Hand-over note, after visiting a builder of car-body lines.

They need a six-axis industrial robot arm to fit into their own handling and spot-welding cells. Their customers' work lies deep inside body shells, where the arms they buy now fall short. They answer for the whole cell, so a stopped robot is their cost.

- 1,500 arms a year, running three shifts.
- Reach 3,100 mm, from the upright turning axis to the wrist centre. Payload 165 kg, with its centre up to 300 mm ahead of the tool face and 200 mm off its axis.
- Each of the three main axes at 115°/s or more, each wrist axis at 180°/s or more. Full circle round the foot, with no blind sector.
- Forearm and wrist, held straight, must pass 1.5 m deep through a 400 mm round opening.
- Repeatability ±0.3 mm.
- With power off it holds full load in any pose.
- Tool face to ISO 9409-1-125-6-M10. At the rear of the forearm they want two 6 mm air lines, 24 V, five inputs and five outputs.
- The foot bolts to their 700 mm square floor plates, drilled to our pattern. Cabinet cables arrive from behind, at floor level.
- At most 1,350 kg. Folded for transport it stays within 2.4 m long, 1.2 m wide and 1.8 m high, and is carried by a fork-lift with 125 × 50 mm tines.
- IP54; 2.5 kW on average in usual work.
- Works cost up to €25,000, without the control cabinet.

Our means are those of any robot maker: machining, gear cutting, grinding, sheet metal, welding, painting and assembly in house; outside, foundries and die casters for all common metals, forges, extruders, plastics and rubber moulders, spring makers, and the catalogues for drives, belts, bearings, pneumatics and electrics.

## Design

**Loads and layout**

1. **What the load asks of the shoulder.** At full reach the tool face stands 3.0 m ahead of J2, so the payload alone asks 165 × 9.81 × 3.0 = 4,860 N m. I budget 140 kg for the lower arm, 170 for the elbow with its motors, 45 for the forearm and 60 for the wrist; they add about 4,900. A load centre 300 mm further out adds 490. J2 therefore sees some 10.3 kN m.

2. **A spring balancer, not a larger J2 drive.** Without help, J2 would need 10,300 / (208 × 0.85) = 58 N m from its motor, and a reducer to match. A balancer lets J1, J2 and J3 share one 40 N m motor, which serves the cost aim. A gas cylinder would be smaller, but it loses pressure over three-shift years. Two nested steel springs pull up to 24.4 kN on a crank of 238 mm: 24.4 × 0.238 = 5.8 kN m at the front end of travel. Over the whole range I estimate 6,400 N m left for J2, still to be tested.

3. **A lower arm on one side.** A fork round the shoulder would need a second bearing and would block the J2 motor, which lies on the axis. The arm stands on the left instead. The load hangs beside it and twists it, so it is a closed ductile-iron box with 12 mm walls. Shoulder to elbow is 1,075 mm.

**Getting through a 400 mm hole**

4. **Wrist motors at the elbow.** Three 11.4 kg motors at the wrist would add 34 × 9.81 × 1.73 = 580 N m to J3, using up nearly all its margin, and would crowd the opening. They sit above the elbow joint, on the rear of its gear case, and drive three nested shafts of 58, 38 and 19 mm. The inner shaft turns at 1,930 rpm. Over its whole length it would whirl at about 1,250, so a needle bearing steadies it half way; the longer span then whirls at about 4,500.

5. **An aluminium forearm.** The cast tube is 162 mm outside with an 11 mm wall. At its root the moment is about 4.1 kN m, and 4.1 × 10⁶ / 185,000 mm³ = 22 MPa. That is at rest; acceleration and the casting's fatigue are still to be worked out. An iron tube with the same walls would weigh some 29 kg more, all of it hanging on J3. The shafts are located at the wrist and float at the elbow, because aluminium grows more than steel.

6. **A forked wrist.** The J5 reducer carries the right cheek, and a ball bearing on a trunnion carries the left. J6 passes the bend through mitre gears and a spur pair under the left cover. Shims set each mitre mesh.

**Torque, axis by axis**

7. Motor torque × ratio × efficiency (0.85, or 0.75 in the wrist), reducer rating, and need, in N m:
   - J1: 5,350; 3,900. No gravity. The 9,700 peak turns about 3,400 kg m² to full speed in 0.8 s.
   - J2: 7,070; 7,000; 6,400.
   - J3: 6,530; 5,900; about 5,300.
   - J4: 1,100; 1,225; about 940.
   - J5: 1,080; 1,000; 165 × 9.81 × 0.552 = 894, plus some 40 for the hand.
   - J6: 800; 600; 165 × 9.81 × 0.2 = 324.

   All six are cycloidal reducers whose preloaded angular-contact bearings also carry the joint. Belts would cost less, but give away stiffness that repeatability needs.

**A full circle, with cables inside**

8. **Hollow J1.** The motor stands 180 mm off the axis and drives a centre gear, 32 to 112 teeth, round a cable pipe. The harness takes the ±185° of twist over about 750 mm of loose sleeve. Outside loops would sweep the cell.

9. **A stop that moves.** A fixed stop would end J1 short of a full circle. A striker under the turret takes along a block that slides 72 mm either way on a rod, and meets a rib at about 187°.

10. **Supply lines.** Sockets sit in a gasketed box behind the foot. The harness runs through J1, past the shoulder, inside the lower arm and to a panel at the elbow with the user socket and air fittings. No cable enters the forearm.

**Making 1,500 a year**

- **Castings:** sand casting suits this volume. Welded boxes would need far more labour, and die-casting tools for pieces this large would not pay. The base is grey iron; turret, arm, elbow, wrist and canister are ductile iron. Machining is mostly joint faces, seats and holes, with 4 mm of stock and 2° of draft as the rule.
- **Gears:** turned, hobbed and case-hardened 16MnCr5. Mitre gears are bought lapped.
- **Long shafts:** turned ends welded into drawn tube, straightened, then ground on their seats.
- **Springs:** hot-coiled, ground at the ends and shot-peened.
- **Sheet parts:** laser-cut, folded where needed; mild steel is coated.
- **Caps and buffers:** moulded.
- **Bought:** two motor types with brakes and absolute encoders, reducers, bearings, seals, connectors.

**Assembly and service**

1. Hold the turret upside down; bolt on the J1 reducer, then the base. Both bolt rings are driven from above. Turn the unit over; fit stopper and J1 motor.
2. Fit the J2 reducer, lower arm and motor, then the elbow with its reducer and motor.
3. Build forearm, shafts, J4 reducer and wrist housing on the bench; bolt them to the elbow; add the wrist motors.
4. Fit the fork and J5 reducer. Centre the trunnion in the fork with a setting sleeve before tightening it. Add the transfer gears, J6 and the tool flange.
5. Fit the elbow panel and the connector box, lay the harness and close its clamps. Close the balancer in a press and pin it on.
6. Close the connector box, fill the reducers with grease, master the axes, bond the witness marks and bolt on the fork pockets.

Motors come off outward, but only with the arm held against both falling and rising, since each takes its brake along and the balancer can lift an unloaded arm. The J1 to J4 reducers have grease inlets and outlets, and the balancer's pins and bush have nipples.

**Check against the brief**

- Reach: met. 312 + 1,075 × sin 76° + 1,745 = 3,100 mm.
- Payload and its offset: J4 and J6 are met on torque by the ratings above. J2, J3 and J5 are not yet shown: J5 is closest, at 940 of 1,000 N m, and their loads rest on budgeted masses, which must be weighed and summed again. J2's balance is to be tested, and the tilting loads on the reducers' main bearings are to be checked with their maker.
- Speed: met. The slowest main axis makes 115°/s, at 3,990 of 4,000 motor rpm; the wrist axes make 180, 180 and 260°/s.
- Full circle: met, 370°.
- Opening: met. The wrist sweeps about 330 mm, and the forearm is clear for about 1.65 m.
- Repeatability: to be tested.
- Holding: met by calculation. The J2 brake holds 60 × 208 = 12,480 N m, more than 10,300 with no spring at all; J3 holds 11,520, J4 1,476, J5 1,440 and J6 1,070.
- Tool face and supply lines: met; six M10 on a 125 mm circle round an 80 mm recess, and at the elbow two 6 mm air fittings and 12 poles for 24 V, five inputs and five outputs.
- Floor plate and cable entry: met; the foot is 600 × 550 mm, with the sockets behind it.
- Mass: met by calculation; 1,139 kg listed with fork pockets. Adding up the pieces gives nearer 1,230, only 9% under the 1,350 allowed, so the list must be put right and the first arm is weighed.
- Transport: met; about 2.11 × 0.89 × 1.62 m folded, with pockets open 144 × 74 mm.
- IP54 and 2.5 kW: to be tested; hard cycles may draw twice that.
- Volume and three shifts: the processes suit 1,500 a year; life is to be tested.
- Cost: not costed, so the €25,000 is open until quotes and shop hours are added up. Shared motors, the balancer and sand castings serve it.

One weakness I do not accept:
- The stops do not take a crash at full speed. The J1 stopper's tongue folds and is renewed, and the J2 and J3 pads take about 150 J, so the controller's limits must hold. If they fail, a loaded arm can break past its end and hit someone. Before release, all three axes need stops that are shown by test to bring full load to rest from full speed, on J1 ½ × 3,400 × 2.27² = 8,760 J at 130°/s, plus what its spinning and still pushing drive adds, even if they are spent in doing so. This need is missed. Still to be worked out are the energy on J2 and J3, the force that each casting can bear, and room for the stroke. At the 145 kN that folds the tongue, 275 mm off the axis and less the drive's 9,700 N m, J1 turns on by 8,760 / 30,200 = 0.29 rad, or 80 mm, before its spinning parts are counted. The model does not have these stops yet; it still shows the folding tongue and the small pads.

Still open:
- The springs reach about 765 MPa with an estimated fatigue margin near 1.2, so samples go on a life test. Before release the margin must be worked out for three-shift use; if it falls short, the springs are redrawn for less stress.

Trade-offs I accept:
- Several castings have heavy places that need chills or extra risers.
- Eight wrist screws need an angle nutrunner.

design.py (build123d, millimetres) builds the pieces and their assembly, and ends with product, the parts list, where each made piece names the folder of its shop programs. Its other words: bodies: what moves as one, the first standing still; joins: how the copies of a body hold; joints: a tree, each at 0 in the pose drawn; stops: copies that meet at the end of a range; loops: pins that close a linkage; couples: gears, screws, belts and cables; followers: pushed along until they touch; springs: their two ends; order: each copy with the way it comes from, and how far; show: about six seconds of the product at work; stands: false if it is held, hung or bolted down; mounted: what a wall, door or bench holds; pushed: stays until it is moved on; yearly: how many are made in a year; spec: the ratings, loads, sizes and flows of such a product; drives: what moves each axis; tools: tool points with their payload; harnesses: wires and cables with their ends, holds and runs, cut to length; tolerances: datums, sizes and fits that matter, by piece. Part 1 of 5:

FILE: design.py
"""Six-axis industrial robot with a long forearm, folded as it is shipped."""
import functools
import math
from collections import namedtuple

from build123d import *


# ---- Axes
J2_X, J2_Z = 312, 670
ARM_LENGTH, ELBOW_RISE, FOREARM_LENGTH, FLANGE_REACH = 1075, 225, 1730, 215
ARM_BACK = 60  # the lower arm leans back by this, the forearm is level
J3_X = J2_X - ARM_LENGTH * math.sin(math.radians(ARM_BACK))
J3_Z = J2_Z + ARM_LENGTH * math.cos(math.radians(ARM_BACK))

# ---- Shop sizes
STOCK, DRAFT, LEAD_IN = 4, 2, 1  # machining stock, draft in degrees, chamfer at the mouth of a seat
DRILL_POINT, JIG_POINT, FIXTURE_HOLE, SHEET, BEND_RADIUS = 140, 118, 6.6, 2, 2
PITCH = {3: 0.5, 4: 0.7, 5: 0.8, 6: 1, 8: 1.25, 10: 1.5, 12: 1.75, 16: 2, 20: 2.5}
TAP_DRILL = {3: 2.5, 4: 3.3, 5: 4.2, 6: 5, 8: 6.8, 10: 8.5, 12: 10.2, 16: 14, 20: 17.5}
CLEARANCE = {3: 3.4, 4: 4.5, 5: 5.5, 6: 6.6, 8: 9, 10: 11, 12: 13.5, 16: 17.5, 20: 24}
HEAD = {3: (5.5, 2.5), 4: (7, 3), 5: (8.5, 4), 6: (10, 5), 8: (13, 6), 10: (16, 8), 12: (18, 10), 16: (24, 14)}  # ISO 4762: head, key
SLIP = 0.04  # play of a pilot in its seat
SEAL_GROOVE, SEAL_AT = (2, 3.4), 5  # O-ring groove: deep, wide; on a pilot, its middle from the face
Key = namedtuple("Key", "width height length sunk")  # DIN 6885 A
BIG_KEY, MOTOR_KEY = Key(10, 8, 56, 5), Key(8, 7, 22, 4)
LONG_KEY = Key(5, 5, 32, 3)  # low, for the wall of the hollow J4 shaft; it bears 72 MPa at the peak, beside a press fit
SPLINE_MODULE, RUN_OUT = 0.5, 6  # involute splines with tight flanks; the hob's relief
SHIM, BEARING_SHIM = 1, 0.5  # chosen at assembly: on either side of a mitre gear, and on a bearing's outer ring
SPLINE_TEETH = {16: 31, 19: 37, 24: 47, 34: 67}  # by nominal size
DOWEL, DOWEL_HOLE, DOWEL_LAND = (8, 20), 11, 1.8

# ---- Motors: lengths behind the flange, shaft in front of it
Motor = namedtuple("Motor", "square flange length pilot circle screw shaft shoulder tip key rotor cap")
BIG_MOTOR = Motor(174, 18, 192, 114.3, 200, 12, 35, 10, 79, BIG_KEY, 110, 44)
WRIST_MOTOR = Motor(130, 12, 160, 110, 145, 8, 24, 8, 35, MOTOR_KEY, 76, 38)
PILOT_HEIGHT, CORD = 7, 2.5
CAP_WALL = 2.5

# ---- Reducers: z = 0 is the face of the case that seats, z runs away from the casting that holds the pilot
Reducer = namedtuple("Reducer", "flange thick pilot sunk carrier back front bore")
J1_REDUCER = Reducer(470, 45, 400, 15, 370, -26, 63, 145)
J2_REDUCER = Reducer(372, 26, 316, 40, 280, -72, 40, 55)
J3_REDUCER = Reducer(324, 45, 276, 35, 244, -72, 58, 55)
J4_REDUCER = Reducer(224, 26, 180, 30, 160, -46, 34, 68)
J5_REDUCER = Reducer(212, 16, 170, 24, 150, -32, 40, 56)
J6_REDUCER = Reducer(174, 30, 130, 13, 116, -7, 36, 36)

# ---- Base
FOOT_X, FOOT_Y, FOOT_RELIEF, FOOT_TOP = 300, 275, 6, 40
BASE_TOP, J1_CARRIER_Z, BASE_ROOF = 240, 225, 182
BOX_X, BOX_DEPTH, BOX_HALF, BOX_HIGH, BOX_Z = -306, 156, 250, 192, 104
TUNNEL_HALF, TUNNEL_TOP, BOX_PAD_Z = 126, 176, 32  # the cable tunnel, and the lower edge of the machined pad that the box seals on
PIPE_D, PIPE_BORE, PIPE_TOP, LINER_BORE = 90, 76, 388, 66
OUTLET_ANGLE, OUTLET_Z, OUTLET_R = 112.5, 204, 76  # J1's grease leaves under the carrier, by a bore between two of its bolts
FORK_X, FORK_SPAN, FORK_LENGTH, FORK_SECTION, FORK_PLATE = 160, 625, 130, (160, 90, 8), 12
STOPPER_X, STOPPER_Z, STOPPER_ROD, STOPPER = -275, 202, 24, (44, 25, 250)  # the J1 stopper's rod; its tongue: wide, thick, top
STOPPER_HUB, STOPPER_BUSH, LEDGE_Z, LEDGE_ROOT = 50, 27, 220, 3  # pushed 33 off its rod, a hub this long locks at a friction of 0.76; its bushes have 0.2 at most
STRIKER = (256, 296, 15, 230)  # the striker under the turret's dog: from and to radius, half width, underside
TRACK_Z, TRACK_HALF, RIB_OUT, RIB_TOP = 174, 97, 141, 226
RIB_DRAFT, ROD_PLAY = 1.2, 0.2
RIB_FOOT = RIB_OUT + 3 + (STOPPER_Z - FOOT_RELIEF) * math.tan(math.radians(RIB_DRAFT))
STOPPER_TRAVEL, STOPPER_BORE = TRACK_HALF - STOPPER_HUB / 2, STOPPER_ROD + 0.25
BULKHEAD_X, ENTRY_Z, ENTRY_FRAME, GROMMET, GROMMET_Y = -268, 100, (160, 80, 17), 42, 26  # the wall that shuts the connector box off from the base

# ---- Turret
J1_CASE_Z, TABLE_R, TABLE_TOP, DOME_TOP = 288, 278, 345, 383
J1_MOTOR_Z, J1_CENTRES = 454, 180
J1_MODULE, J1_PINION, J1_WHEEL, J1_GEAR_Z, J1_GEAR_WIDTH = 2.5, 32, 112, 335, 25
DRUM_R, DRUM_Y, J2_CASE_Y, J2_MOTOR_Y = 193, -58, 30, -90
PIVOT_X, BALANCER_Y, EAR_OUT, EAR_IN = -315, 158, 188, 137
COLUMN = [(296, 120, 352, -112), (400, 122, 358, -106), (470, 126, 378, -82), (520, 132, 412, -56), (580, 150, 462, -48)]  # under the drum: z, rear, front, right
STOP_R, J2_STOPS = 222, (-23.5, 139.5)  # pads round the shoulder, degrees up from forward

# ---- Lower arm: x forward, y left, z along it. Rows: z, rear, front, right, left, corner radius
ARM_ROWS = [(0, -180, 184, 72, 226, 22), (110, -152, 211, 74, 246, 22), (240, -96, 222, 98, 266, 24), (380, -68, 223, 130, 281, 26), (550, -60, 220, 153, 288, 26),
            (740, -62, 208, 166, 288, 26), (880, -90, 188, 169, 286, 24), (985, -130, 163, 169, 284, 22), (1075, -144, 146, 169, 282, 22)]
ARM_PARTING, ARM_WALL = 200, 12
HUB2_R, HUB2_Y, HUB2_RECESS, HUB2_FLOOR = 192, (62, 235), 296, 182
HUB3_R, HUB3_Y, HUB3_RECESS, HUB3_FLOOR = 153, (160, 290), 250, 205
CRANK = (-236, -29)
CLEVIS_Y, CLEVIS_GAP = (92, 226), 54.2  # the faced eye and its two washers have 0.3 of play
WINDOWS = ((40, 465), (55, 760))
J2_LUG = (60, 72)  # the two faces of the lug that meets the turret's pads, degrees from the arm's front
HARNESS_COVER = (146, 264)  # between the windows
CORE_HOLE, HUB2_RING, HUB2_PRINTS = 40, (134, 179), (-90, 30, 150)  # the long core stands in the drag on two core holes, and on three prints under its ring in the J2 hub
HUB2_WINDOW = (36, 120, 194, 226)  # from the hub's recess into the beam: from and to which angle, and which y

# ---- Elbow and forearm: x from J3
J3_MOTOR_Y, J3_CASE_Y, ELBOW_R = 10, 110, 168
MOTOR_X, GEARBOX_X, GEARBOX_HALF, MOTOR_PAD = 120, 234, 140, 120
MODULE, FACE_WIDTH, J6_HUB = 2, 14, 2.5
PINION, WHEEL = {4: 24, 5: 24, 6: 32}, {4: 72, 5: 72, 6: 64}
WRIST_CENTRES = MODULE * (PINION[4] + WHEEL[4]) / 2
MOTOR_ANGLE = {4: 45, 5: 135, 6: 225}
GEAR_X = {4: 184, 5: 163, 6: 142}
TUBE_R, TUBE_WALL, ROOT_FLANGE = 81, 11, 20
ROOT_PILOT, ROOT_SEAL_AT = 170, 4.2
ROOT_WASHER = (13, 24, 2.5)  # at 45 kN it presses the aged aluminium with 146 MPa
J4_CASE_X = -256  # from the wrist centre, as are the places under Wrist
TIP_X = FOREARM_LENGTH + J4_CASE_X
PANEL_X, PANEL_Y, PANEL_DEEP = 218, -178, 66

# ---- Wrist
NECK_R, NECK_FLANGE_X, J5_CARRIER_Y, J5_CASE_Y, COVER_Y = 48, -190, -50, -82, -140
NECK_ROOT_R = 57  # the heads of the flange's screws pass the raw skin by 4
CROSS_X, CROSS_TEETH, CROSS_GEAR_Y, GEAR_CASE_Y = 104, (56, 48), 85, (70, 103)
GEAR_FLOOR, GEAR_POCKETS = CROSS_GEAR_Y - 2, ((121, 0), (104, CROSS_X))  # across and x
J6_CASE_X = 162
MITRE_MODULE, MITRE_BACKLASH = 2.5, 0.04
Mitre = namedtuple("Mitre", "spline pilot front floor splined back hub wide")  # front to back: from the apex; the front shim lies on the floor, the rear shim on the shoulder at back
MITRE = {30: Mitre(34, 35, 30, 50.5, 60, 73, 54, 13), 20: Mitre(16, 17, 18, 18, 27, 37, 34, 11)}  # by teeth
TOOL_D, TOOL_CIRCLE, TOOL_RECESS, TOOL_THICK = 160, 125, 80, 20  # ISO 9409-1-125-6-M10
TOOL_PILOT = 136  # the J6 carrier's output face

# ---- Balancer: z from its pivot toward the crank pin
CAN_R, CAN_BORE, CAN_REAR, CAN_FRONT, CAN_FLATS, PLATE_THICK = 122, 228, -215, 290, 258, 16
ROD_D, EYE_R, EYE_NECK, EYE_WIDTH, ROD_LENGTH = 45, 44, 60, 46, 515
NEEDLES, NEEDLE_BORE, THRUST_WASHER = 23, 61.97, (50.2, 78, 3.95)  # width and N7 seat of a sealed needle bearing; bore, outside, thickness
TRUNNION_Y, TRUNNION_WASHER, CAN_BOSS = EAR_IN - 2, (50.2, 78, 1.95), 109  # inside, the bosses pass the outer spring by 7
Spring = namedtuple("Spring", "wire outer coils free")
SPRINGS = {"Balancer spring": Spring(22, 204, 9, 605), "Inner balancer spring": Spring(17, 150, 11.75, 560)}  # nested, 5 apart; the inner one is 4.2 diameters long, too short to buckle
SPRING_PILOTS, SPRING_CUP = [s.outer - 2 * s.wire - 1.5 for s in SPRINGS.values()], SPRINGS["Inner balancer spring"].outer + 2
SEAT_THICK, SEAT_STEP, SPIGOT, ROD_THREAD = 14, 6, 3, 20  # a step of the seat centres each spring, and so does a pilot as high on the front plate
SEAT_BORE = 22  # on the rod's pilot; the lock nut bears all round it
SEAT_HUB, PLATE_STEPS = SEAT_THICK + len(SPRINGS) * SEAT_STEP, SPIGOT + SEAT_STEP

# ---- Harness
BUNDLE, BRANCH, LEADS = 25, 16, 12  # in the clamps: the arm's bundle, that of the J1 and J2 motors, and that of J2 alone
CLAMP_SPAN, CLAMP_WIDTH, LINING = 64, 24, 3

X, Y, Z = Vector(1, 0, 0), Vector(0, 1, 0), Vector(0, 0, 1)


def polar(r, angle, about=(0, 0)):
    return about[0] + r * math.cos(math.radians(angle)), about[1] + r * math.sin(math.radians(angle))


def ring(d, count, first=0):
    """Even places on a bolt circle."""
    return [polar(d / 2, first + 360 * k / count) for k in range(count)]


def groups(d, middles, count, step):
    """Places on a bolt circle in groups about the given angles."""
    return [polar(d / 2, a + step * (k - (count - 1) / 2)) for a in middles for k in range(count)]


def corners(u, v):
    return [(u, v), (-u, v), (-u, -v), (u, -v)]


def face(origin, way):
    """A face at origin that looks along way; its u runs along x, or along y if it looks along x."""
    way = Vector(way).normalized()
    u = Y if abs(way.X) > 0.99 else X
    return Plane(origin, u - way * u.dot(way), way)


def seat_on(plane, spots=((0, 0),), lift=0, turn=0):
    return [plane.location * Location((u, v, lift), (0, 0, turn)) for u, v in spots]


def pad_face(centre, y, r, angle, sense):
    """The face of a stop on a ray from an axis along y; it looks round the axis."""
    x, z = polar(r, angle, centre)
    c, s = polar(1, angle)
    return Plane((x, y, z), (c, 0, s), (-s * sense, 0, c * sense))


# ---- Frames of the links
ARM = Location((J2_X, 0, J2_Z), (0, -ARM_BACK, 0))
ELBOW = Pos(J3_X, 0, J3_Z)
FOREARM = Pos(J3_X, 0, J3_Z + ELBOW_RISE)
WRIST = FOREARM * Pos(FOREARM_LENGTH, 0, 0)
PIVOT = Vector(PIVOT_X, BALANCER_Y, J2_Z)
CRANK_PIN = (ARM * Pos(CRANK[0], BALANCER_Y, CRANK[1])).position
PIN_REACH = (CRANK_PIN - PIVOT).length
ROD_WAY = (CRANK_PIN - PIVOT).normalized()
BALANCER = Plane(PIVOT, Y.cross(ROD_WAY), ROD_WAY).location
SEAT_Z = PIN_REACH - EYE_NECK - ROD_LENGTH
SPRING_ENDS = {name: (SEAT_Z + SEAT_THICK + k * SEAT_STEP, CAN_FRONT - SPIGOT) for k, name in enumerate(SPRINGS)}

# ---- Bolt patterns
J1_CASE_BOLTS = groups(436, (270,), 20, 16)
J1_CARRIER_BOLTS = ring(300, 16, 11.25)
J2_CASE_BOLTS, J3_CASE_BOLTS = ring(342, 24, 7.5), ring(300, 16, 11.25)
J2_CARRIER_BOLTS, J3_CARRIER_BOLTS = groups(226, (0, 120, 240), 7, 15), groups(200, (0, 120, 240), 6, 17)
ROOT_BOLTS, J4_CASE_BOLTS, J4_CARRIER_BOLTS = ring(240, 12), ring(202, 12, 15), groups(138, (90, 270), 8, 18)
J5_CASE_BOLTS, J5_CARRIER_BOLTS, COVER_SCREWS = ring(192, 10, 18), groups(122, (0,), 10, 30), ring(192, 5)
J6_CASE_BOLTS, FLANGE_BOLTS = ring(152, 8, 22.5), ring(100, 6, 15)
CAN_BOLTS, PIN_SCREWS, BUSH_SCREWS, REAR_SCREWS = ring(250, 8, 22.5), ring(70, 4, 45), ring(88, 4, 45), ring(124, 4, 45)
PIPE_SCREWS, CENTRE_GEAR_SCREWS = ring(118, 4, 45), ring(150, 6)
ANCHORS = corners(260, 178) + corners(203, 235)
GEAR_COVER_SCREWS = [(x, side * z) for x, z in ((-46, 50), (34, 60), (72, 58), (148, 56)) for side in (1, -1)]
BOX_SCREWS, LID_SCREWS, ENTRY_SCREWS = corners(105, 58) + corners(35, 58) + ring(210, 2), corners(236, 80) + corners(79, 80) + ring(472, 2), corners(70, 26)
EARTH_AT = (-105, -29)  # the earth screw clamps lug, box wall and a steel spacer to the base's machined face; all are masked from the coat
CLAMP_SCREWS, PAD_SCREWS, FORK_BOLTS = [(-CLAMP_SPAN / 2, 0), (CLAMP_SPAN / 2, 0)], [(-12, 0), (12, 0)], [(-82, 0), (82, 0)]
REAR_FORK_BOLTS = [(-330, 0), (-402, 0)]
BRACKET_SCREWS = [polar(139, a) for a in (52, 128)]
HARNESS_COVER_SCREWS = corners(62, 106)
PANEL_SCREWS, PANEL_CLAMP = [(30, -16), (30, 38)], Location((64, 16, 0), (0, 0, 105))
CAP_SCREWS = {BIG_MOTOR: ring(140, 4, 45), WRIST_MOTOR: ring(92, 4)}
CENTRE = [(0, 0)]
# Beside the pilot that centres it, one diamond pin clocks each reducer's case, one its carrier and one the forearm
CASE_DOWEL = {1: [polar(218, 6)], 2: [(171, 0)], 3: [(150, 0)], 4: [(101, 0)], 5: [(-96, 0)], 6: [(0, 76)]}
CARRIER_DOWEL = {1: [(150, 0)], 2: [(-113, 0)], 3: [(-100, 0)], 4: [(-69, 0)], 5: [(61, 0)], 6: [polar(50, 45)]}
ROOT_DOWEL = polar(120, 15)
# Grease goes in on each reducer's input side, and out on its output side, by the ways past the crankshafts
GREASE_WAY, GREASE_WAYS = {1: 8, 2: 12, 3: 12, 4: 6}, {1: ring(160, 3, -OUTLET_ANGLE), 2: ring(150, 3, 60), 3: ring(130, 3, 60), 4: [(69, 0)]}

# ---- Machined features of the castings. Each stands on a face; depth runs into the metal, height away from it.
Facing = namedtuple("Facing", "plane d spots height", defaults=(CENTRE, STOCK + 1))
Seat = namedtuple("Seat", "plane d depth spots fit", defaults=(CENTRE, True))
Spot = namedtuple("Spot", "plane d height spots")
Drill = namedtuple("Drill", "plane d depth spots point", defaults=(DRILL_POINT,))
Pad = namedtuple("Pad", "plane d")
Ream = namedtuple("Ream", "plane d depth spots")
Spigot = namedtuple("Spigot", "plane d outer height")
Tap = namedtuple("Tap", "plane d depth spots drilled point", defaults=(0, DRILL_POINT))
Groove = namedtuple("Groove", "plane d depth spots", defaults=(CENTRE,))
Backface = namedtuple("Backface", "plane d outer height")  # the far side of a flange, cut past its rim
Track = namedtuple("Track", "plane d wide height")  # a floor between two walls, d apart
Flank = namedtuple("Flank", "plane d depth")  # an upright face, d wide, that looks along -u; it is cut from above with the rim of a disc cutter
Ledge = namedtuple("Ledge", "plane d outer depth")  # a step on either side of a tongue d thick
Backspot = namedtuple("Backspot", "plane d depth")  # a face inside a fork, cut through the bore
Bore = namedtuple("Bore", "plane d depth")  # finishes a hole that another set-up has roughed


def drilled_depth(tap):
    return tap.drilled or tap.depth + 3 * PITCH[tap.d]


def dowel_hole(plane, spots):
    return Ream(plane, DOWEL[0], DOWEL_HOLE, spots)


BASE_UNDER, BASE_RIM, BASE_SEAT = face((0, 0, 0), -Z), face((0, 0, BASE_TOP), Z), face((0, 0, J1_CARRIER_Z), Z)
BASE_ANCHOR, BASE_REAR = face((0, 0, FOOT_TOP - 3), Z), face((BOX_X, 0, BOX_Z), -X)
BASE_BOLTS = face((0, 0, BASE_ROOF + 2), -Z)
BULKHEAD, RIBS = face((BULKHEAD_X, 0, ENTRY_Z), -X), [face((STOPPER_X, side * RIB_OUT, STOPPER_Z), Y * side) for side in (-1, 1)]
BASE_MARK = face((-30, -262, 170), Z)
J1_OUTLET = face((*polar(237, OUTLET_ANGLE), OUTLET_Z), (*polar(1, OUTLET_ANGLE), 0))
TRACK_DRAINS = [face((STOPPER_X + 12, side * (RIB_OUT + STOCK), TRACK_Z + 2), Y * side) for side in (-1, 1)]  # through the ribs, lower than the box's gasket
FORK_FACES = [face((FORK_X, side * (FOOT_Y - 15 * math.tan(math.radians(DRAFT))), FOOT_RELIEF + 15), (0, side, math.tan(math.radians(DRAFT)))) for side in (-1, 1)]
BASE_FIXTURE = [Drill(face((0, 0, FOOT_TOP), Z), FIXTURE_HOLE, 38, corners(146, 254) + [(x, side * y) for x, y in ((286, 138), (-288, 234)) for side in (-1, 1)])]
BASE_CUTS = [
    Facing(BASE_UNDER, 140, corners(228, 203)), Ream(BASE_UNDER, 12, 20, corners(228, 203)[::2]),  # for two locating pins in the floor plate
    Track(face((STOPPER_X - 7, 0, TRACK_Z), Z), 2 * TRACK_HALF, STOPPER[0] + 36, RIB_TOP - TRACK_Z + 1),
    *[Track(face((STOPPER_X - 7, side * (RIB_OUT + 12), STOPPER_Z - 18), Z), 24, STOPPER[0] + 36, RIB_TOP - STOPPER_Z + 19) for side in (-1, 1)],  # under the rod's circlips
    Facing(BASE_RIM, 480), Seat(BASE_RIM, J1_REDUCER.carrier, BASE_TOP - J1_CARRIER_Z), Seat(BASE_SEAT, PIPE_D, 12),
    Spot(BASE_BOLTS, 27, 4, J1_CARRIER_BOLTS), Drill(BASE_SEAT, CLEARANCE[16], 44, J1_CARRIER_BOLTS), Tap(BASE_SEAT, 6, 14, PIPE_SCREWS), dowel_hole(BASE_SEAT, CARRIER_DOWEL[1]),
    Spot(BASE_ANCHOR, 44, 8, ANCHORS), Drill(BASE_ANCHOR, CLEARANCE[20], 38, ANCHORS), Drill(BASE_SEAT, 12, J1_CARRIER_Z - OUTLET_Z, [polar(OUTLET_R, OUTLET_ANGLE)]),
    Flank(face((BOX_X, 0, TUNNEL_TOP + 1), Z), 2 * TUNNEL_HALF, TUNNEL_TOP + 3 - BOX_PAD_Z)]
BASE_HOLES = [Tap(BASE_REAR, 6, 14, [*BOX_SCREWS, EARTH_AT]), Tap(J1_OUTLET, 16, 20, CENTRE, 165, JIG_POINT), Tap(BULKHEAD, 6, 10, ENTRY_SCREWS, 13), Tap(BASE_MARK, 6, 13, PAD_SCREWS),
              *[Drill(f.offset(2), STOPPER_BORE, RIB_OUT - TRACK_HALF + 3, CENTRE) for f in RIBS], *[Drill(f, 12, RIB_OUT - TRACK_HALF + 14, CENTRE, JIG_POINT) for f in TRACK_DRAINS],
              *[Tap(f, 12, 24, FORK_BOLTS + REAR_FORK_BOLTS) for f in FORK_FACES]]

TURRET_UNDER, DOME_UNDER = face((0, 0, J1_CASE_Z), -Z), face((0, 0, DOME_TOP - 17), -Z)
J1_MOTOR_FACE, J2_MOTOR_FACE = face((0, -J1_CENTRES, J1_MOTOR_Z), Z), face((J2_X, J2_MOTOR_Y, J2_Z), -Y)
J2_CASE_FACE = face((J2_X, J2_CASE_Y, J2_Z), Y)
EARS = [face(PIVOT + Y * side * EAR_OUT, Y * side) for side in (-1, 1)]
J2_PADS = [pad_face((J2_X, J2_Z), 7, STOP_R, a, sense) for a, sense in zip(J2_STOPS, (1, -1))]
TURRET_CLAMPS = [*[Plane((*polar(160, a), z), (*polar(1, a - 90), 0), Z) for a, z in ((68, 425), (212, 420))], Plane((-100, BALANCER_Y - EAR_OUT - STOCK, 678), Z, -Y)]
TURRET_PLUGS = [face((*polar(90, -65, (0, -J1_CENTRES)), 412), (*polar(1, -65), 0)), face((66, -60, DOME_TOP), Z), *[Plane(at) for at in seat_on(J2_MOTOR_FACE, [(-104, -30), (-104, 30)])]]  # inlet and air vent of J1, then of J2; their outlets are in the base and the lower arm
TURRET_FIXTURE = [Drill(face((0, 0, TABLE_TOP + 3), Z), FIXTURE_HOLE, 58, [(-220, -232), (-240, -205), (137, -258), (100, 280), (-240, 280), (-240, 215), (-170, 280)]),
                  Drill(face((0, 22, 0), Y), FIXTURE_HOLE, 60, [(-190, -705), (-40, -630), (40, -630), (90, -640)])]
TURRET_CUTS = [
    Facing(TURRET_UNDER, 476), Seat(TURRET_UNDER, J1_REDUCER.pilot, 17),
    Seat(DOME_UNDER, 110, 18), Tap(TURRET_UNDER, 16, 31, J1_CASE_BOLTS), dowel_hole(TURRET_UNDER, CASE_DOWEL[1]),
    Pad(J1_MOTOR_FACE, 186), Seat(J1_MOTOR_FACE, BIG_MOTOR.pilot, 10), Tap(J1_MOTOR_FACE, 12, 21, ring(BIG_MOTOR.circle, 4, 45)),
    Facing(J2_CASE_FACE, 2 * DRUM_R + 2), Seat(J2_CASE_FACE, J2_REDUCER.pilot, 42), Tap(J2_CASE_FACE, 12, 30, J2_CASE_BOLTS, 100), dowel_hole(J2_CASE_FACE, CASE_DOWEL[2]),
    Facing(J2_MOTOR_FACE, 270), Seat(J2_MOTOR_FACE, BIG_MOTOR.pilot, 10), Tap(J2_MOTOR_FACE, 12, 21, ring(BIG_MOTOR.circle, 4, 45)),
    *[cut for ear in EARS for cut in (Facing(ear, 104, height=9), Seat(ear, 50, 55), Backspot(ear.offset(EAR_IN - EAR_OUT), 80, STOCK), Tap(ear, 8, 16, PIN_SCREWS))]]
TURRET_HOLES = [Tap(face((-222, -248, 330), -Y), 12, 18, [(-16, 0), (20, 0)]), Tap(face((122, -272, 330), -Y), 12, 18, [(-30, 0), (0, 0), (30, 0)]), Tap(face((40, BALANCER_Y + EAR_OUT + STOCK, 368), Y), 12, 18, ring(38, 2)),
                *[Tap(f, 6, 13, PAD_SCREWS) for f in J2_PADS], *[Tap(f, 6, 13, CLAMP_SCREWS) for f in TURRET_CLAMPS], *[Tap(f, 10, 14, CENTRE, 44) for f in TURRET_PLUGS]]

HUB2_RIGHT, HUB3_RIGHT = face((0, HUB2_Y[0], 0), -Y), face((0, HUB3_Y[0], ARM_LENGTH), -Y)
HUB2_BOLTS, HUB3_BOLTS = face((0, HUB2_FLOOR, 0), Y), face((0, HUB3_FLOOR, ARM_LENGTH), Y)
HUB3_LEFT = face((0, HUB3_Y[1], ARM_LENGTH), Y)
CLEVIS_FACE = face((CRANK[0], CLEVIS_Y[1], CRANK[1]), Y)
CHEEKS = [face((CRANK[0], BALANCER_Y + side * CLEVIS_GAP / 2, CRANK[1]), Y) for side in (-1, 1)]
SPACER_SUNK, SPACER_PROUD = 3, 3.8  # it leaves the needle bearings' inner rings 0.3
ARM_CLAMP = Plane((-25, 274, 245), (0.96, 0, -0.28), Y)
ARM_COVER = face((56, HUB3_Y[1], 612), Y)
ARM_CAPS = [face((66, 129, 352), -Y), face((76, 168, 754), -Y), face((78, 273, 345), Y)]
J3_STOPS = (-87.5, -107)  # the two faces of the lug under the elbow, degrees from the arm's front
J3_PADS = [pad_face((0, ARM_LENGTH), 155, 202, a, sense) for a, sense in zip(J3_STOPS, (1, -1))]
ARM_PLUGS = [face((side * x, y, z + side * up), Y) for x, y, z, up in ((0, HUB2_FLOOR + 22, 0, 64), (48, HUB3_FLOOR + 12, ARM_LENGTH, 20)) for side in (1, -1)]  # they hold the casting on the mill, and later are the grease outlets of J2 and J3
ARM_CUTS = [
    Facing(HUB2_RIGHT, 2 * HUB2_R), Seat(HUB2_RIGHT, J2_REDUCER.carrier, 8), Facing(HUB3_RIGHT, 2 * HUB3_R + 4), Seat(HUB3_RIGHT, J3_REDUCER.carrier, 8),
    Spot(HUB2_BOLTS, 27, 8, J2_CARRIER_BOLTS), Drill(HUB2_BOLTS, CLEARANCE[16], 113, J2_CARRIER_BOLTS), dowel_hole(HUB2_RIGHT.offset(-8), CARRIER_DOWEL[2]),
    Spot(HUB3_BOLTS, 27, 8, J3_CARRIER_BOLTS), Drill(HUB3_BOLTS, CLEARANCE[16], 38, J3_CARRIER_BOLTS), dowel_hole(HUB3_RIGHT.offset(-8), CARRIER_DOWEL[3]),
    Facing(CLEVIS_FACE, 92, height=8), Seat(CLEVIS_FACE, 50, CLEVIS_Y[1] - CHEEKS[0].origin.Y + SPACER_SUNK), Tap(CLEVIS_FACE, 8, 16, PIN_SCREWS),
    Seat(face((CRANK[0], CLEVIS_Y[0], CRANK[1]), -Y), 39.4, 42, fit=False), Bore(CHEEKS[0].offset(-2), 40, 38), Backspot(CHEEKS[0].offset(STOCK), 80, STOCK), Backspot(CHEEKS[1], 80, STOCK),
    Tap(HUB3_LEFT, 6, 13, BRACKET_SCREWS), Tap(ARM_CLAMP, 6, 13, CLAMP_SCREWS),
    *[cut for f in ARM_CAPS for cut in (Facing(f, 50, height=14), Seat(f, CORE_HOLE, 20, fit=False))]]
ARM_HOLES = [*[Tap(f, 10, 14, CENTRE, 56) for f in ARM_PLUGS], *[Tap(f, 6, 13, PAD_SCREWS) for f in J3_PADS], Tap(ARM_COVER, 6, 12, HARNESS_COVER_SCREWS, 20)]

J3_MOTOR_FACE, J3_CASE_FACE = face((0, J3_MOTOR_Y, 0), -Y), face((0, J3_CASE_Y, 0), Y)
GEARBOX_REAR, GEARBOX_FRONT = face((MOTOR_X, 0, ELBOW_RISE), -X), face((GEARBOX_X, 0, ELBOW_RISE), X)
GEARBOX_FLOOR = face((MOTOR_X + 18, 0, ELBOW_RISE), X)
WRIST_MOTOR_FACE = {n: face((MOTOR_X, *polar(WRIST_CENTRES, a, (0, ELBOW_RISE))), -X) for n, a in MOTOR_ANGLE.items()}
ELBOW_NOSE = face((PANEL_X, 0, 25), X)
ELBOW_PLUGS = [face((165, -GEARBOX_HALF, ELBOW_RISE + z), -Y) for z in (68, -78)] + [Plane(at) for at in seat_on(J3_MOTOR_FACE, [(0, 104), (-104, 0)])]  # inlet and outlet of the gearbox, then inlet and air vent of J3
ELBOW_FIXTURE = [Drill(GEARBOX_REAR.offset(-2), 8.5, 116.5, [(0, -132), (-132, 0), (132, 0)]), Drill(face((0, 106, 0), Y), FIXTURE_HOLE, 38, [(180, 10), (90, -160), (184, -62), (169, -63)])]
ELBOW_CUTS = [
    Facing(J3_CASE_FACE, 2 * ELBOW_R + 2, height=40), Seat(J3_CASE_FACE, J3_REDUCER.pilot, 37), Tap(J3_CASE_FACE, 12, 27, J3_CASE_BOLTS), dowel_hole(J3_CASE_FACE, CASE_DOWEL[3]),
    Facing(J3_MOTOR_FACE, 250), Seat(J3_MOTOR_FACE, BIG_MOTOR.pilot, 10), Tap(J3_MOTOR_FACE, 12, 21, ring(BIG_MOTOR.circle, 4, 45)),
    Facing(GEARBOX_FRONT, 290), Seat(GEARBOX_FRONT, ROOT_PILOT, 10), Groove(GEARBOX_FRONT.offset(SEAL_GROOVE[1] / 2 - ROOT_SEAL_AT), ROOT_PILOT + 2 * SEAL_GROOVE[0], SEAL_GROOVE[1]), Tap(GEARBOX_FRONT, 12, 21, ROOT_BOLTS),
    dowel_hole(GEARBOX_FRONT, [ROOT_DOWEL]), Facing(GEARBOX_FLOOR, 60), Seat(GEARBOX_FLOOR, 32, 12),
    *[cut for f in WRIST_MOTOR_FACE.values() for cut in (Pad(f, MOTOR_PAD), Seat(f, WRIST_MOTOR.pilot, 10), Tap(f, 8, 16, ring(WRIST_MOTOR.circle, 4, 45), 24))]]
ELBOW_HOLES = [Tap(ELBOW_NOSE, 8, 16, PANEL_SCREWS), Tap(Plane(ELBOW_NOSE.location * PANEL_CLAMP), 6, 13, CLAMP_SCREWS), *[Tap(f, 10, 14, CENTRE, 38) for f in ELBOW_PLUGS]]

ROOT_FACE, ROOT_HEADS, TIP_FACE = face((GEARBOX_X, 0, 0), -X), face((GEARBOX_X + ROOT_FLANGE, 0, 0), X), face((TIP_X, 0, 0), X)
ROOT_BEARING_X, TIP_BEARING_X = 244, FOREARM_LENGTH - 324  # the shoulders that the outer shaft's bearings stand on
TUBE_SEAL, TUBE_SEAL_SEAT = (72, 8), 11  # behind each of them a shaft seal keeps the grease out of the tube: outside, width, and its seat's depth
TUBE_SEAL_FACES = [face((ROOT_BEARING_X, 0, 0), -X), face((TIP_BEARING_X, 0, 0), X)]
SADDLE = face((1265, 0, TUBE_R + 11), Z)
FOREARM_FIXTURE = [Tap(f, 8, 12, ring(116, 6), 42) for f in (ROOT_FACE.offset(8), face((TIP_BEARING_X + 15, 0, 0), X))]  # plugged afterwards
FOREARM_PLUGS = [face((TIP_X - 41, 0, side * 110), Z * side) for side in (1, -1)]  # air vent and inlet of J4
FOREARM_CUTS = [
    Spigot(ROOT_FACE, ROOT_PILOT - SLIP, 290, 8), Seat(ROOT_FACE.offset(8), 80, ROOT_BEARING_X - GEARBOX_X + 8), Backface(ROOT_FACE.offset(-ROOT_FLANGE), 212, 290, 6),
    dowel_hole(ROOT_FACE, [(ROOT_DOWEL[0], -ROOT_DOWEL[1])]), dowel_hole(TIP_FACE, CASE_DOWEL[4]),
    Facing(TIP_FACE, 232), Seat(TIP_FACE, J4_REDUCER.pilot, 32), Facing(face((TIP_BEARING_X + 16, 0, 0), X), 110), Seat(face((TIP_BEARING_X + 16, 0, 0), X), 80, 16), Tap(TIP_FACE, 10, 27, J4_CASE_BOLTS),
    *[Seat(f, TUBE_SEAL[0], TUBE_SEAL_SEAT) for f in TUBE_SEAL_FACES]]
FOREARM_HOLES = [Drill(ROOT_FACE, CLEARANCE[12], 26, ROOT_BOLTS), Tap(SADDLE, 8, 12, corners(55, 16)), *[Tap(f, 10, 14, CENTRE, 28) for f in FOREARM_PLUGS]]

NECK_REAR, NECK_HEADS = face((J4_CASE_X + J4_REDUCER.front - 5, 0, 0), -X), face((NECK_FLANGE_X, 0, 0), X)
NECK_RIGHT, NECK_LEFT = face((0, J5_CARRIER_Y, 0), -Y), face((0, GEAR_CASE_Y[0] - 1, 0), Y)
CROSS_BEARING_Y = MITRE[20].back
CROSS_CLIP_Y = CROSS_BEARING_Y + 23.8 + BEARING_SHIM
SUPPORT_BORE, SUPPORT_SEAT, SUPPORT_Y, FACE_SEAL = 50, 80, (70, 80), (84, 94, 5)  # the fork's left cheek runs on a trunnion of the wrist housing
TRUNNION_FLANGE, TRUNNION_FLOAT, TRUNNION_SCREWS = 4, 0.5, ring(70, 8, 22.5)
TRUNNION_SEAT, NECK_PLUG = face((0, CROSS_CLIP_Y, 0), Y), face((NECK_FLANGE_X - 16, 88, 0), Y)  # the plug is the outlet of J4
NECK_CUTS = [
    Facing(NECK_REAR, 184), Seat(NECK_REAR, J4_REDUCER.carrier, 5), Seat(NECK_REAR.offset(-5), 100, 25.1), Seat(NECK_REAR.offset(-118), 80, 69), Drill(NECK_REAR.offset(-5), CLEARANCE[10], 36, J4_CARRIER_BOLTS),
    Backface(face(NECK_HEADS.origin, -X), 119, 184, 6), dowel_hole(NECK_REAR.offset(-5), CARRIER_DOWEL[4]), dowel_hole(NECK_RIGHT, CARRIER_DOWEL[5]),
    Facing(NECK_RIGHT, 164), Seat(NECK_RIGHT, 90, 5), Tap(NECK_RIGHT, 10, 21, J5_CARRIER_BOLTS, 24),
    Facing(NECK_LEFT, 110), Seat(NECK_LEFT, FACE_SEAL[1], 3, fit=False), Seat(NECK_LEFT.offset(-3), SUPPORT_SEAT, GEAR_CASE_Y[0] - 4 - CROSS_CLIP_Y, fit=False),
    Seat(TRUNNION_SEAT, 62, CROSS_CLIP_Y - CROSS_BEARING_Y), Tap(TRUNNION_SEAT, 4, 10, TRUNNION_SCREWS), Drill(NECK_REAR.offset(-5), GREASE_WAY[4], 18, GREASE_WAYS[4])]
NECK_HOLES = [Tap(NECK_PLUG, 10, 12, CENTRE, 21, JIG_POINT)]

HAND_RIGHT, HAND_LEFT, HAND_FRONT = face((0, J5_CASE_Y, 0), -Y), face((0, GEAR_CASE_Y[1], 0), Y), face((J6_CASE_X, 0, 0), X)
HAND_PLUGS = [face((124, J5_CASE_Y + 2, z), -Y) for z in (30, -30)]
HAND_CUTS = [
    Facing(HAND_RIGHT, 216), Seat(HAND_RIGHT, J5_REDUCER.pilot, 29), Facing(face((0, GEAR_CASE_Y[0], 0), -Y), 110), Tap(HAND_RIGHT, 8, 20, J5_CASE_BOLTS, 29), dowel_hole(HAND_RIGHT, CASE_DOWEL[5]),
    Facing(HAND_LEFT, 280, [(46, 0)]), *[Seat(HAND_LEFT, d, GEAR_CASE_Y[1] - GEAR_FLOOR, [(x, 0)], False) for d, x in GEAR_POCKETS],
    Seat(face((0, GEAR_FLOOR, 0), Y), SUPPORT_SEAT, GEAR_FLOOR - GEAR_CASE_Y[0] + 0.5), Seat(face((CROSS_X, GEAR_FLOOR, 0), Y), 62, GEAR_FLOOR - CROSS_BEARING_Y), Seat(face((CROSS_X, CROSS_BEARING_Y, 0), Y), 57, 22, fit=False),
    Groove(face((CROSS_X, CROSS_CLIP_Y + 2, 0), Y), 65, 2.15), Tap(HAND_LEFT, 5, 12, GEAR_COVER_SCREWS),
    Facing(HAND_FRONT, 260), Seat(HAND_FRONT, J6_REDUCER.pilot, 15), Tap(HAND_FRONT, 8, 17, J6_CASE_BOLTS), dowel_hole(HAND_FRONT, CASE_DOWEL[6])]
HAND_HOLES = [Tap(f, 10, 14, CENTRE, 24) for f in HAND_PLUGS]

CAN_FACE, CAN_BACK = face((0, 0, CAN_FRONT), Z), face((0, 0, CAN_REAR), -Z)
TRUNNIONS = [face((0, side * TRUNNION_Y, 0), Y * side) for side in (-1, 1)]
CAN_CUTS = [
    Facing(CAN_FACE, 286), Seat(CAN_FACE, CAN_BORE, SPIGOT + 2), Tap(CAN_FACE, 12, 25, CAN_BOLTS),
    *[cut for f in TRUNNIONS for cut in (Facing(f, 100), Seat(f, NEEDLE_BORE, NEEDLES), Seat(f.offset(-NEEDLES), 54, 0.5, fit=False), Seat(f.offset(-NEEDLES), 44, 5, fit=False))]]
CAN_HOLES = [Tap(CAN_BACK, 8, 23, REAR_SCREWS, 25)]  # right through: long screws in them hold the seat while the pins are drawn


# ================================================================ Sketches and features

def outline(points):
    """A face in XY through (u, v) corners; a third figure rounds that corner."""
    edges, stops = [], []
    for k, p in enumerate(points):
        here = Vector(*p[:2])
        if len(p) < 3 or not p[2]:
            stops.append((here, None, here))
            continue
        back, on = ((Vector(*points[i % len(points)][:2]) - here).normalized() for i in (k - 1, k + 1))
        half = math.acos(back.dot(on)) / 2
        run = p[2] / math.tan(half)
        stops.append((here + back * run, here + (back + on).normalized() * (p[2] / math.sin(half) - p[2]), here + on * run))
    for (start, middle, end), (following, _, _) in zip(stops, stops[1:] + stops[:1]):
        if middle is not None:
            edges.append(Edge.make_three_point_arc(start, middle, end))
        if (following - end).length > 1e-6:
            edges.append(Edge.make_line(end, following))
    return Face(Wire(edges))


def half_section(points):
    """(radius, z) corners, ready to revolve about z."""
    return Plane.XZ * outline(points)


def spun(points, origin=(0, 0, 0), way=Z):
    """A body of revolution from (radius, height) corners about the line through origin along way."""
    return face(origin, way) * Solid.revolve(half_section(points), 360, Axis.Z)


def rod(d, start, end, origin=(0, 0, 0), way=Z):
    return Solid.make_cylinder(d / 2, end - start, face(Vector(origin) + Vector(way) * start, way))


def prism(points, start, end, way=Z, edge=0):
    """Corners (x, y), (x, z) or (y, z) drawn out along z, y or x, with the rims rounded."""
    plane = Plane.XY if way is Z else Plane.XZ if way is Y else Plane.YZ
    solid = Solid.extrude((plane * outline(points)).translate(way * start), way * (end - start))
    if edge:
        rims = [e for e in solid.edges() if abs((e.end_point() - e.start_point()).dot(way)) < 1e-6]
        solid = solid.fillet(edge, rims)
    return solid


def oblong(u0, u1, v0, v1, r=0):
    return [(u0, v0, r), (u1, v0, r), (u1, v1, r), (u0, v1, r)]


def octagon(flats, r=0):
    return [(*p, r) for p in ring(flats / math.cos(math.pi / 8), 8, 22.5)]


def clipped(u, v, corner, r=0):
    """A rectangle with its corners cut off."""
    quarter = [(u, v - corner), (u - corner, v)]
    half = quarter + [(-a, b) for a, b in quarter[::-1]]
    return [(a, b, r) for a, b in half + [(-a, -b) for a, b in half]]


def drafted(points, z, height, angle=DRAFT):
    """Corners (x, y) at z, drawn up or down by height with draft."""
    inset, moved = abs(height) * math.tan(math.radians(angle)), []
    for k, p in enumerate(points):
        here = Vector(*p[:2])
        back, on = ((Vector(*points[i % len(points)][:2]) - here).normalized() for i in (k - 1, k + 1))
        q = here + (back + on) * (inset / on.cross(back).Z)
        moved.append((q.X, q.Y, *[max(r - inset, 1) for r in p[2:] if r]))
    return blended([(z, points), (z + height, moved)], ruled=True)


def blended(rows, way=Z, ruled=False):
    """A loft through (place, corners) rows along z, y or x."""
    plane = Plane.XY if way is Z else Plane.XZ if way is Y else Plane.YZ
    return Solid.make_loft([(plane * outline(points)).translate(way * at).outer_wire() for at, points in rows], ruled)


def bore_profile(d, depth, above=0.0, point=DRILL_POINT):
    return [(0, above), (d / 2, above), (d / 2, -depth), (0, -depth - d / 2 / math.tan(math.radians(point / 2)))]


def cutters(cut):
    """The metal that one machined feature takes away, a solid for each of its places."""
    r = cut.d / 2
    if isinstance(cut, Pad):
        return [cut.plane * prism(oblong(-r - 1, r + 1, -r - 1, r + 1), 0, STOCK + 1)]
    if isinstance(cut, Track):
        return [cut.plane * prism(oblong(-cut.wide / 2, cut.wide / 2, -r, r, 10), 0, cut.height)]
    if isinstance(cut, Flank):
        return [cut.plane * prism(oblong(-STOCK - 1, 0, -r, r), -cut.depth, 0)]
    if isinstance(cut, Ledge):
        return [cut.plane * prism(oblong(*sorted((side * r, side * cut.outer)), -cut.depth, 10, LEDGE_ROOT), -cut.outer, cut.outer, X) for side in (-1, 1)]
    if isinstance(cut, (Facing, Spot)):
        profile = [(0, 0), (r, 0), (r, cut.height), (0, cut.height)]
    elif isinstance(cut, Backface):
        profile = oblong(r, cut.outer / 2, -cut.height, 0)
    elif isinstance(cut, Spigot):
        profile = [(r, 0), (cut.outer / 2, 0), (cut.outer / 2, cut.height + 1), (r - LEAD_IN - 1, cut.height + 1), (r, cut.height - LEAD_IN)]
    elif isinstance(cut, Seat):
        mouth = [(r, -LEAD_IN), (r + LEAD_IN + 0.5, 0.5)] if cut.fit else [(r, 0.5)]
        profile = [(0, -cut.depth), (r, -cut.depth), *mouth, (0, 0.5)]
    elif isinstance(cut, (Groove, Backspot, Bore)):
        profile = [(0, -cut.depth), (r, -cut.depth), (r, 0), (0, 0)]
    elif isinstance(cut, Drill):
        profile = bore_profile(cut.d, cut.depth, 2, cut.point)
    elif isinstance(cut, Ream):
        profile = [(0, 2), (r, 2), (r, -cut.depth), (r - 0.15, -cut.depth), *bore_profile(cut.d - 0.3, cut.depth + 1)[2:]]
    else:
        core = TAP_DRILL[cut.d]
        profile = [(0, 2), (r, 2), (r, -cut.depth), (core / 2, -cut.depth), *bore_profile(core, drilled_depth(cut), point=cut.point)[2:]]
    solid = spun(profile)
    return [at * solid for at in seat_on(cut.plane, getattr(cut, "spots", CENTRE), turn=7)]


def machine(cuts):
    """Takes the features out of the piece that is being built."""
    for kinds in ((Facing, Pad, Spigot, Backface, Track, Flank, Ledge), (Seat, Spot), (Drill, Ream, Tap, Groove, Backspot, Bore)):
        if tools := [solid for cut in cuts if isinstance(cut, kinds) for solid in cutters(cut)]:
            add(tools, mode=Mode.SUBTRACT, clean=False)


def through(plane, d, depth, spots):
    """Plain holes from a face into the piece that is being built."""
    add([at * rod(d, -depth, 0) for at in seat_on(plane, spots)], mode=Mode.SUBTRACT)


def blend(*seams):
    """Rounds inside corners of the piece that is being built; each seam is its middle and the radius."""
    for *middle, radius in seams:
        fillet(min(edges(), key=lambda e: (e @ 0.5 - Vector(middle)).length), radius)


def raw_casting(skin, rooms):
    with BuildPart() as casting:
        add(skin)
        for room in rooms:
            add(room, mode=Mode.SUBTRACT)
    return casting.part


def sector(centre, r0, r1, a0, a1, r=0):
    """Corners of a lug between two rays."""
    return [polar(r0, a0, centre), (*polar(r1, a0, centre), r), (*polar(r1, a1, centre), r), polar(r0, a1, centre)]


# ================================================================ Castings: the skin with its stock, the cored rooms, the finished piece

@functools.cache
def base_skin():
    with BuildPart() as skin:
        foot = drafted(clipped(FOOT_X, FOOT_Y, 30, 12), FOOT_RELIEF, FOOT_TOP - FOOT_RELIEF)
        add(foot.fillet(4, foot.edges().group_by(Axis.Z)[-1]))
        add([spun([(0, -STOCK), (61, -STOCK), (62, FOOT_RELIEF), (0, FOOT_RELIEF)], (*p, 0)) for p in corners(228, 203)])
        add(spun([(0, 30), (269, 30), (268, FOOT_TOP + 4), (238, 180, 40), (236, BASE_TOP + STOCK), (178, BASE_TOP + STOCK), (176, J1_CARRIER_Z + STOCK), (0, J1_CARRIER_Z + STOCK)]))
        tunnel = prism([(-TUNNEL_HALF, FOOT_RELIEF), (TUNNEL_HALF, FOOT_RELIEF), (TUNNEL_HALF - 6, TUNNEL_TOP, 16), (6 - TUNNEL_HALF, TUNNEL_TOP, 16)], BOX_X - STOCK, -180, X)
        add(tunnel - prism(oblong(BOX_X - 10, BOX_X + 2, -FOOT_Y, FOOT_Y), 0, BOX_PAD_Z))
        block = drafted(oblong(-125, 35, -292, -150, 16), FOOT_RELIEF, 170 - FOOT_RELIEF)
        add(block.fillet(6, block.edges().group_by(Axis.Z)[-1]))
        blend((220, 153, 40, 4), (-239, 0, 176, 12), (-189, -190, 40, 4), (-47, -236, 170, 7))
        add([drafted(oblong(BOX_X + 3, -170, *sorted((side * (TRACK_HALF - 7), side * RIB_FOOT)), 10), FOOT_RELIEF, RIB_TOP - FOOT_RELIEF, RIB_DRAFT)
             for side in (-1, 1)])  # ribs that end the stopper's track
    return skin.part


@functools.cache
def base_rooms():
    with BuildPart() as room:
        add(spun([(0, -50), (248, -50), (250, FOOT_RELIEF), (250, FOOT_TOP), (220, BASE_ROOF, 20), (PIPE_D / 2 - 5, BASE_ROOF, 20), (PIPE_D / 2 - 5, 230), (PIPE_D / 2 - 7, 280), (0, 280)]))
        add(prism(oblong(-88, 88, BOX_Z - 49, BOX_Z + 47, 14), BOX_X - 20, -200, X))
        add(prism(oblong(-105, 15, 24, 150, 12), -270, -180, Y))
        add(prism(oblong(-90, 90, 40, 160), BULKHEAD_X, BULKHEAD_X + 17, X) - prism(oblong(-56, 56, ENTRY_Z - 28, ENTRY_Z + 28, 10), BOX_X, 0, X), mode=Mode.SUBTRACT)
    return [room.part]


def make_base():
    with BuildPart() as base:
        add(raw_casting(base_skin(), base_rooms()))
        machine(BASE_FIXTURE + BASE_CUTS + BASE_HOLES)
    return base.part

@functools.cache
def turret_skin():
    under, shoulder = J1_CASE_Z - STOCK, (J2_X, J2_Z)
    right, left = BALANCER_Y - EAR_OUT, BALANCER_Y + EAR_OUT
    with BuildPart() as skin:
        add(spun([(0, under), (236, under), (244, under + 18), (TABLE_R, under + 20, 6), (TABLE_R - 2, TABLE_TOP, 10), (216, TABLE_TOP + 1, 20), (198, DOME_TOP, 16), (0, DOME_TOP)]))
        add(prism([(-262, 60), (125, 60), (125, left - 3, 24), (-262, left - 3, 24)], under + 23, TABLE_TOP + 3, edge=6))  # deck under the balancer
        add(prism(oblong(-256, -150, -248, -90, 8), under + 28, TABLE_TOP + 3, edge=4))  # lifting pads
        add(prism(oblong(72, 168, -272, -150, 8), under + 28, TABLE_TOP + 3, edge=4))
        add(spun([(0, TABLE_TOP - 10), (94, TABLE_TOP - 10), (90, 385, 30), (90, J1_MOTOR_Z - 15), (0, J1_MOTOR_Z - 15)], (0, -J1_CENTRES, 0)))  # J1 motor's pedestal
        add(prism([(u, v - J1_CENTRES, r) for u, v, r in clipped(92, 92, 14, 8)], J1_MOTOR_Z - 30, J1_MOTOR_Z + STOCK, edge=3))
        add(spun([(0, J2_MOTOR_Y - STOCK), (126, J2_MOTOR_Y - STOCK), (143, J2_MOTOR_Y + 8, 16), (150, DRUM_Y, 8), (DRUM_R - 2, DRUM_Y, 9), (DRUM_R, J2_CASE_Y + STOCK), (0, J2_CASE_Y + STOCK)], (J2_X, 0, J2_Z), Y)
            .rotate(Axis(J2_CASE_FACE.origin, Y), 180))
        add(blended([(z, oblong(rear, front, right, 26, 22)) for z, rear, front, right in COLUMN]))
        add(blended([(TABLE_TOP - 6, [(100, -20, 10), (100, -252, 14), (225, -150, 24), (262, -20, 10)]), (440, [(112, -20, 10), (116, -168, 14), (262, -124, 24), (285, -20, 10)]),
                     (560, [(150, -20, 10), (160, -66, 14), (300, -66, 24), (315, -20, 10)])], ruled=True))  # buttress
        add(prism([(200, 330), (200, 792), (60, 775, 200), (-130, 736, 300), (PIVOT_X - 58, J2_Z + 60, 56), (PIVOT_X - 58, J2_Z - 35, 56), (-262, 500, 120), (-262, 330)], right - STOCK, BALANCER_Y - EAR_IN, Y, 8))  # right cheek
        add(prism([(100, 330), (100, 385, 40), (PIVOT_X + 14, J2_Z + 64, 54), (PIVOT_X - 74, J2_Z + 26, 54), (-250, 400, 100), (-250, 330)], BALANCER_Y + EAR_IN, left + STOCK, Y, 8))  # left ear
        add([rod(76, EAR_IN - 2.5, EAR_IN + 1, PIVOT, Y * side) for side in (-1, 1)])  # stock under the thrust washers
        add(prism([(-172, DOME_TOP), (112, DOME_TOP), (112, 600, 60), (-172, 600, 60)], right - STOCK - 2, BALANCER_Y - EAR_IN + 2, Y), mode=Mode.SUBTRACT)  # cable window
        add([f * prism(oblong(-43, 43, -14, 14, 10), DOME_TOP - 8 - f.origin.Z, 0) for f in TURRET_CLAMPS[:2]])  # posts for the cable clamps
        add(prism([(*polar(256, -38), 4), (*polar(292, -38), 6), (350, -108, 12), (350, 24, 20), (255, 24, 4), polar(259, -18)], BASE_TOP + 14, under + 30, edge=3))  # J1 dog
        add(prism(oblong(320, 366, -20, 32, 8), BASE_TOP + 16, BASE_TOP + 32, edge=3))  # its toe
        add(prism(oblong(*STRIKER[:2], -STRIKER[2], STRIKER[2], 2), STRIKER[3], BASE_TOP + 20))
        front, rear = J2_STOPS
        add(prism([polar(170, front, shoulder), (*polar(256, front, shoulder), 4), (*polar(254, front - 6, shoulder), 8), polar(180, front - 40, shoulder)], -42, 28, Y, 3))  # stop lugs
        add(prism([polar(170, rear, shoulder), polar(180, rear + 24, shoulder), (*polar(252, rear + 14, shoulder), 8), (*polar(250, rear, shoulder), 4)], -14, 28, Y, 3))
        blend((134, 21, 473, 4), (130, -34, 731, 7), (64, -116, 424, 12), (140, -52, 519, 7), (464, -42, 554, 4), (0, -273, 342, 4), (293, -111, 314, 4),
              (65, 161, 383, 12), (-124, -77, 383, 12), (112, -8, 383, 4), (-172, -6, 383, 12))
    return skin.part


@functools.cache
def turret_rooms():
    with BuildPart() as gears:
        add(spun([(0, J1_CASE_Z - 40), (194, J1_CASE_Z - 40), (194, 323, 4), (150, 324, 5), (149, 366, 5), (50, 366), (50, DOME_TOP + 20), (0, DOME_TOP + 20)]))
        add(rod(104, 312, J1_MOTOR_Z + 30, (0, -J1_CENTRES, 0)))
    drum = spun([(0, J2_MOTOR_Y - 30), (52, J2_MOTOR_Y - 30), (52, -56, 6), (120, -56, 10), (135, -46), (152, -46, 5), (153, J2_CASE_Y + 30), (0, J2_CASE_Y + 30)], (J2_X, 0, J2_Z), Y)
    with BuildPart() as column:
        add(blended([(z, oblong(rear + 22, front - 26, right + 22, 4, 14)) for z, rear, front, right in [(330, *COLUMN[0][1:]), *COLUMN[1:-1]]], ruled=True))
        add(blended([(368, [(126, -17, 8), (126, -196, 8), (214, -126, 12), (236, -17, 8)]), (440, [(134, -17, 8), (136, -140, 8), (240, -108, 12), (256, -17, 8)]),
                     (540, [(150, -17, 8), (172, -58, 8), (260, -54, 12), (280, -17, 8)])], ruled=True))
        add([rod(496, 280, TABLE_TOP + 1), rod(400, 280, DOME_TOP + 1), rod(2 * DRUM_R - 6, DRUM_Y - 22, 40, (J2_X, 0, J2_Z), Y)], mode=Mode.SUBTRACT)
        add(prism(oblong(268, 328, -86, -24, 14), BASE_TOP - 10, 390))
    recess = prism(oblong(-70, -14, 372, 452, 12), 300, 400, X)
    web = prism([(20, 372, 14), (-255, 590, 24), (-205, 372, 20)], BALANCER_Y + EAR_IN - 5, BALANCER_Y + EAR_IN + 32, Y, 4)
    return [gears.part, drum, column.part, recess, web]


def make_turret():
    with BuildPart() as turret:
        add(raw_casting(turret_skin(), turret_rooms()))
        machine(TURRET_FIXTURE + TURRET_CUTS + TURRET_HOLES)
    return turret.part


def arm_beam(wall=0):
    """The beam's skin, or its room inside a wall; each section is widest at the parting."""
    rows, lean = [], math.tan(math.radians(DRAFT))
    for z, rear, front, right, left, r in ARM_ROWS:
        rear, front, right, left, r = rear + wall, front - wall, right + wall, left - wall, r - wall / 2
        below, above = (ARM_PARTING - right) * lean, (left - ARM_PARTING) * lean
        rows.append((z, [(front, ARM_PARTING), (front - above, left, min(r, left - ARM_PARTING - 2)), (rear + above, left, min(r, left - ARM_PARTING - 2)), (rear, ARM_PARTING), (rear + below, right, r), (front - below, right, r)]))
    return blended(rows)


@functools.cache
def arm_skin():
    top = (0, 0, ARM_LENGTH)
    with BuildPart() as skin:
        add(arm_beam())
        add(spun([(0, HUB2_Y[0] - STOCK), (HUB2_R - 4, HUB2_Y[0] - STOCK), (HUB2_R, ARM_PARTING), (HUB2_R - 1, HUB2_Y[1], 18), (0, HUB2_Y[1])], way=Y))
        add(spun([(0, HUB3_Y[0] - STOCK), (HUB3_R - 1, HUB3_Y[0] - STOCK), (HUB3_R + 1, ARM_PARTING), (HUB3_R - 1, HUB3_Y[1], 5), (0, HUB3_Y[1])], top, Y))
        add(prism([(-120, 125), (-205, 50, 80), (CRANK[0] - 54, CRANK[1] + 46, 50), (CRANK[0] - 46, CRANK[1] - 54, 50), (-120, -128)], CLEVIS_Y[0], CLEVIS_Y[1] + STOCK, Y, 8))  # crank lug
        add(spun([(0, -30), (52, -30), (45, 0, 4), (0, 0)], ARM_CLAMP.origin, Y))
        add(prism(sector((0, ARM_LENGTH), 175, 230, J3_STOPS[1], J3_STOPS[0], 4), 143, 178, Y))  # J3 stop lug
        for d, floor, crown, boss, at in ((HUB2_RECESS, HUB2_FLOOR, 22, 94, (0, 0, 0)), (HUB3_RECESS, HUB3_FLOOR, 12, 80, top)):
            add(spun([(0, floor + crown), (boss - 4, floor + crown, 4), (boss, floor + 3, 3), (d / 2 - 5, floor + 3, 5), (d / 2, 300), (0, 300)], at, Y), mode=Mode.SUBTRACT)
        blend((59, 84, 179, 12), (-4, 261, 202, 12))
        add(ARM_COVER * drafted([(*p, 8) for p in corners(HARNESS_COVER[0] / 2 + 2, HARNESS_COVER[1] / 2 + 2)], -10, 10, 10))
        add(face((50, 154, 560), (0, -1, 0.09)) * drafted(oblong(-49, 49, -53, 53, 6), -5, 8, 15))  # pad for the foundry's marks
        add(blended([(y, sector((0, 0), r, 246, J2_LUG[0] - flare, J2_LUG[1] + flare, 4)) for y, r, flare in ((-10, 199, 0), (32, 199, 0), (64, 199, 5), (74, 183, 6), (130, 183, 6))], Y, True))  # J2 stop lug, rooted in the hub's rim
    return skin.part


def hub_window():
    first, last, low, high = HUB2_WINDOW
    section = outline(oblong(HUB2_RECESS / 2 - 16, HUB2_R, low, high)).rotate(Axis.Y, -first)
    window = Solid.revolve(section, last - first, Axis((0, 0, 0), -Y))
    return window.fillet(8, [e for e in window.edges().filter_by(GeomType.LINE) if abs(e.tangent_at().Y) < 0.01])
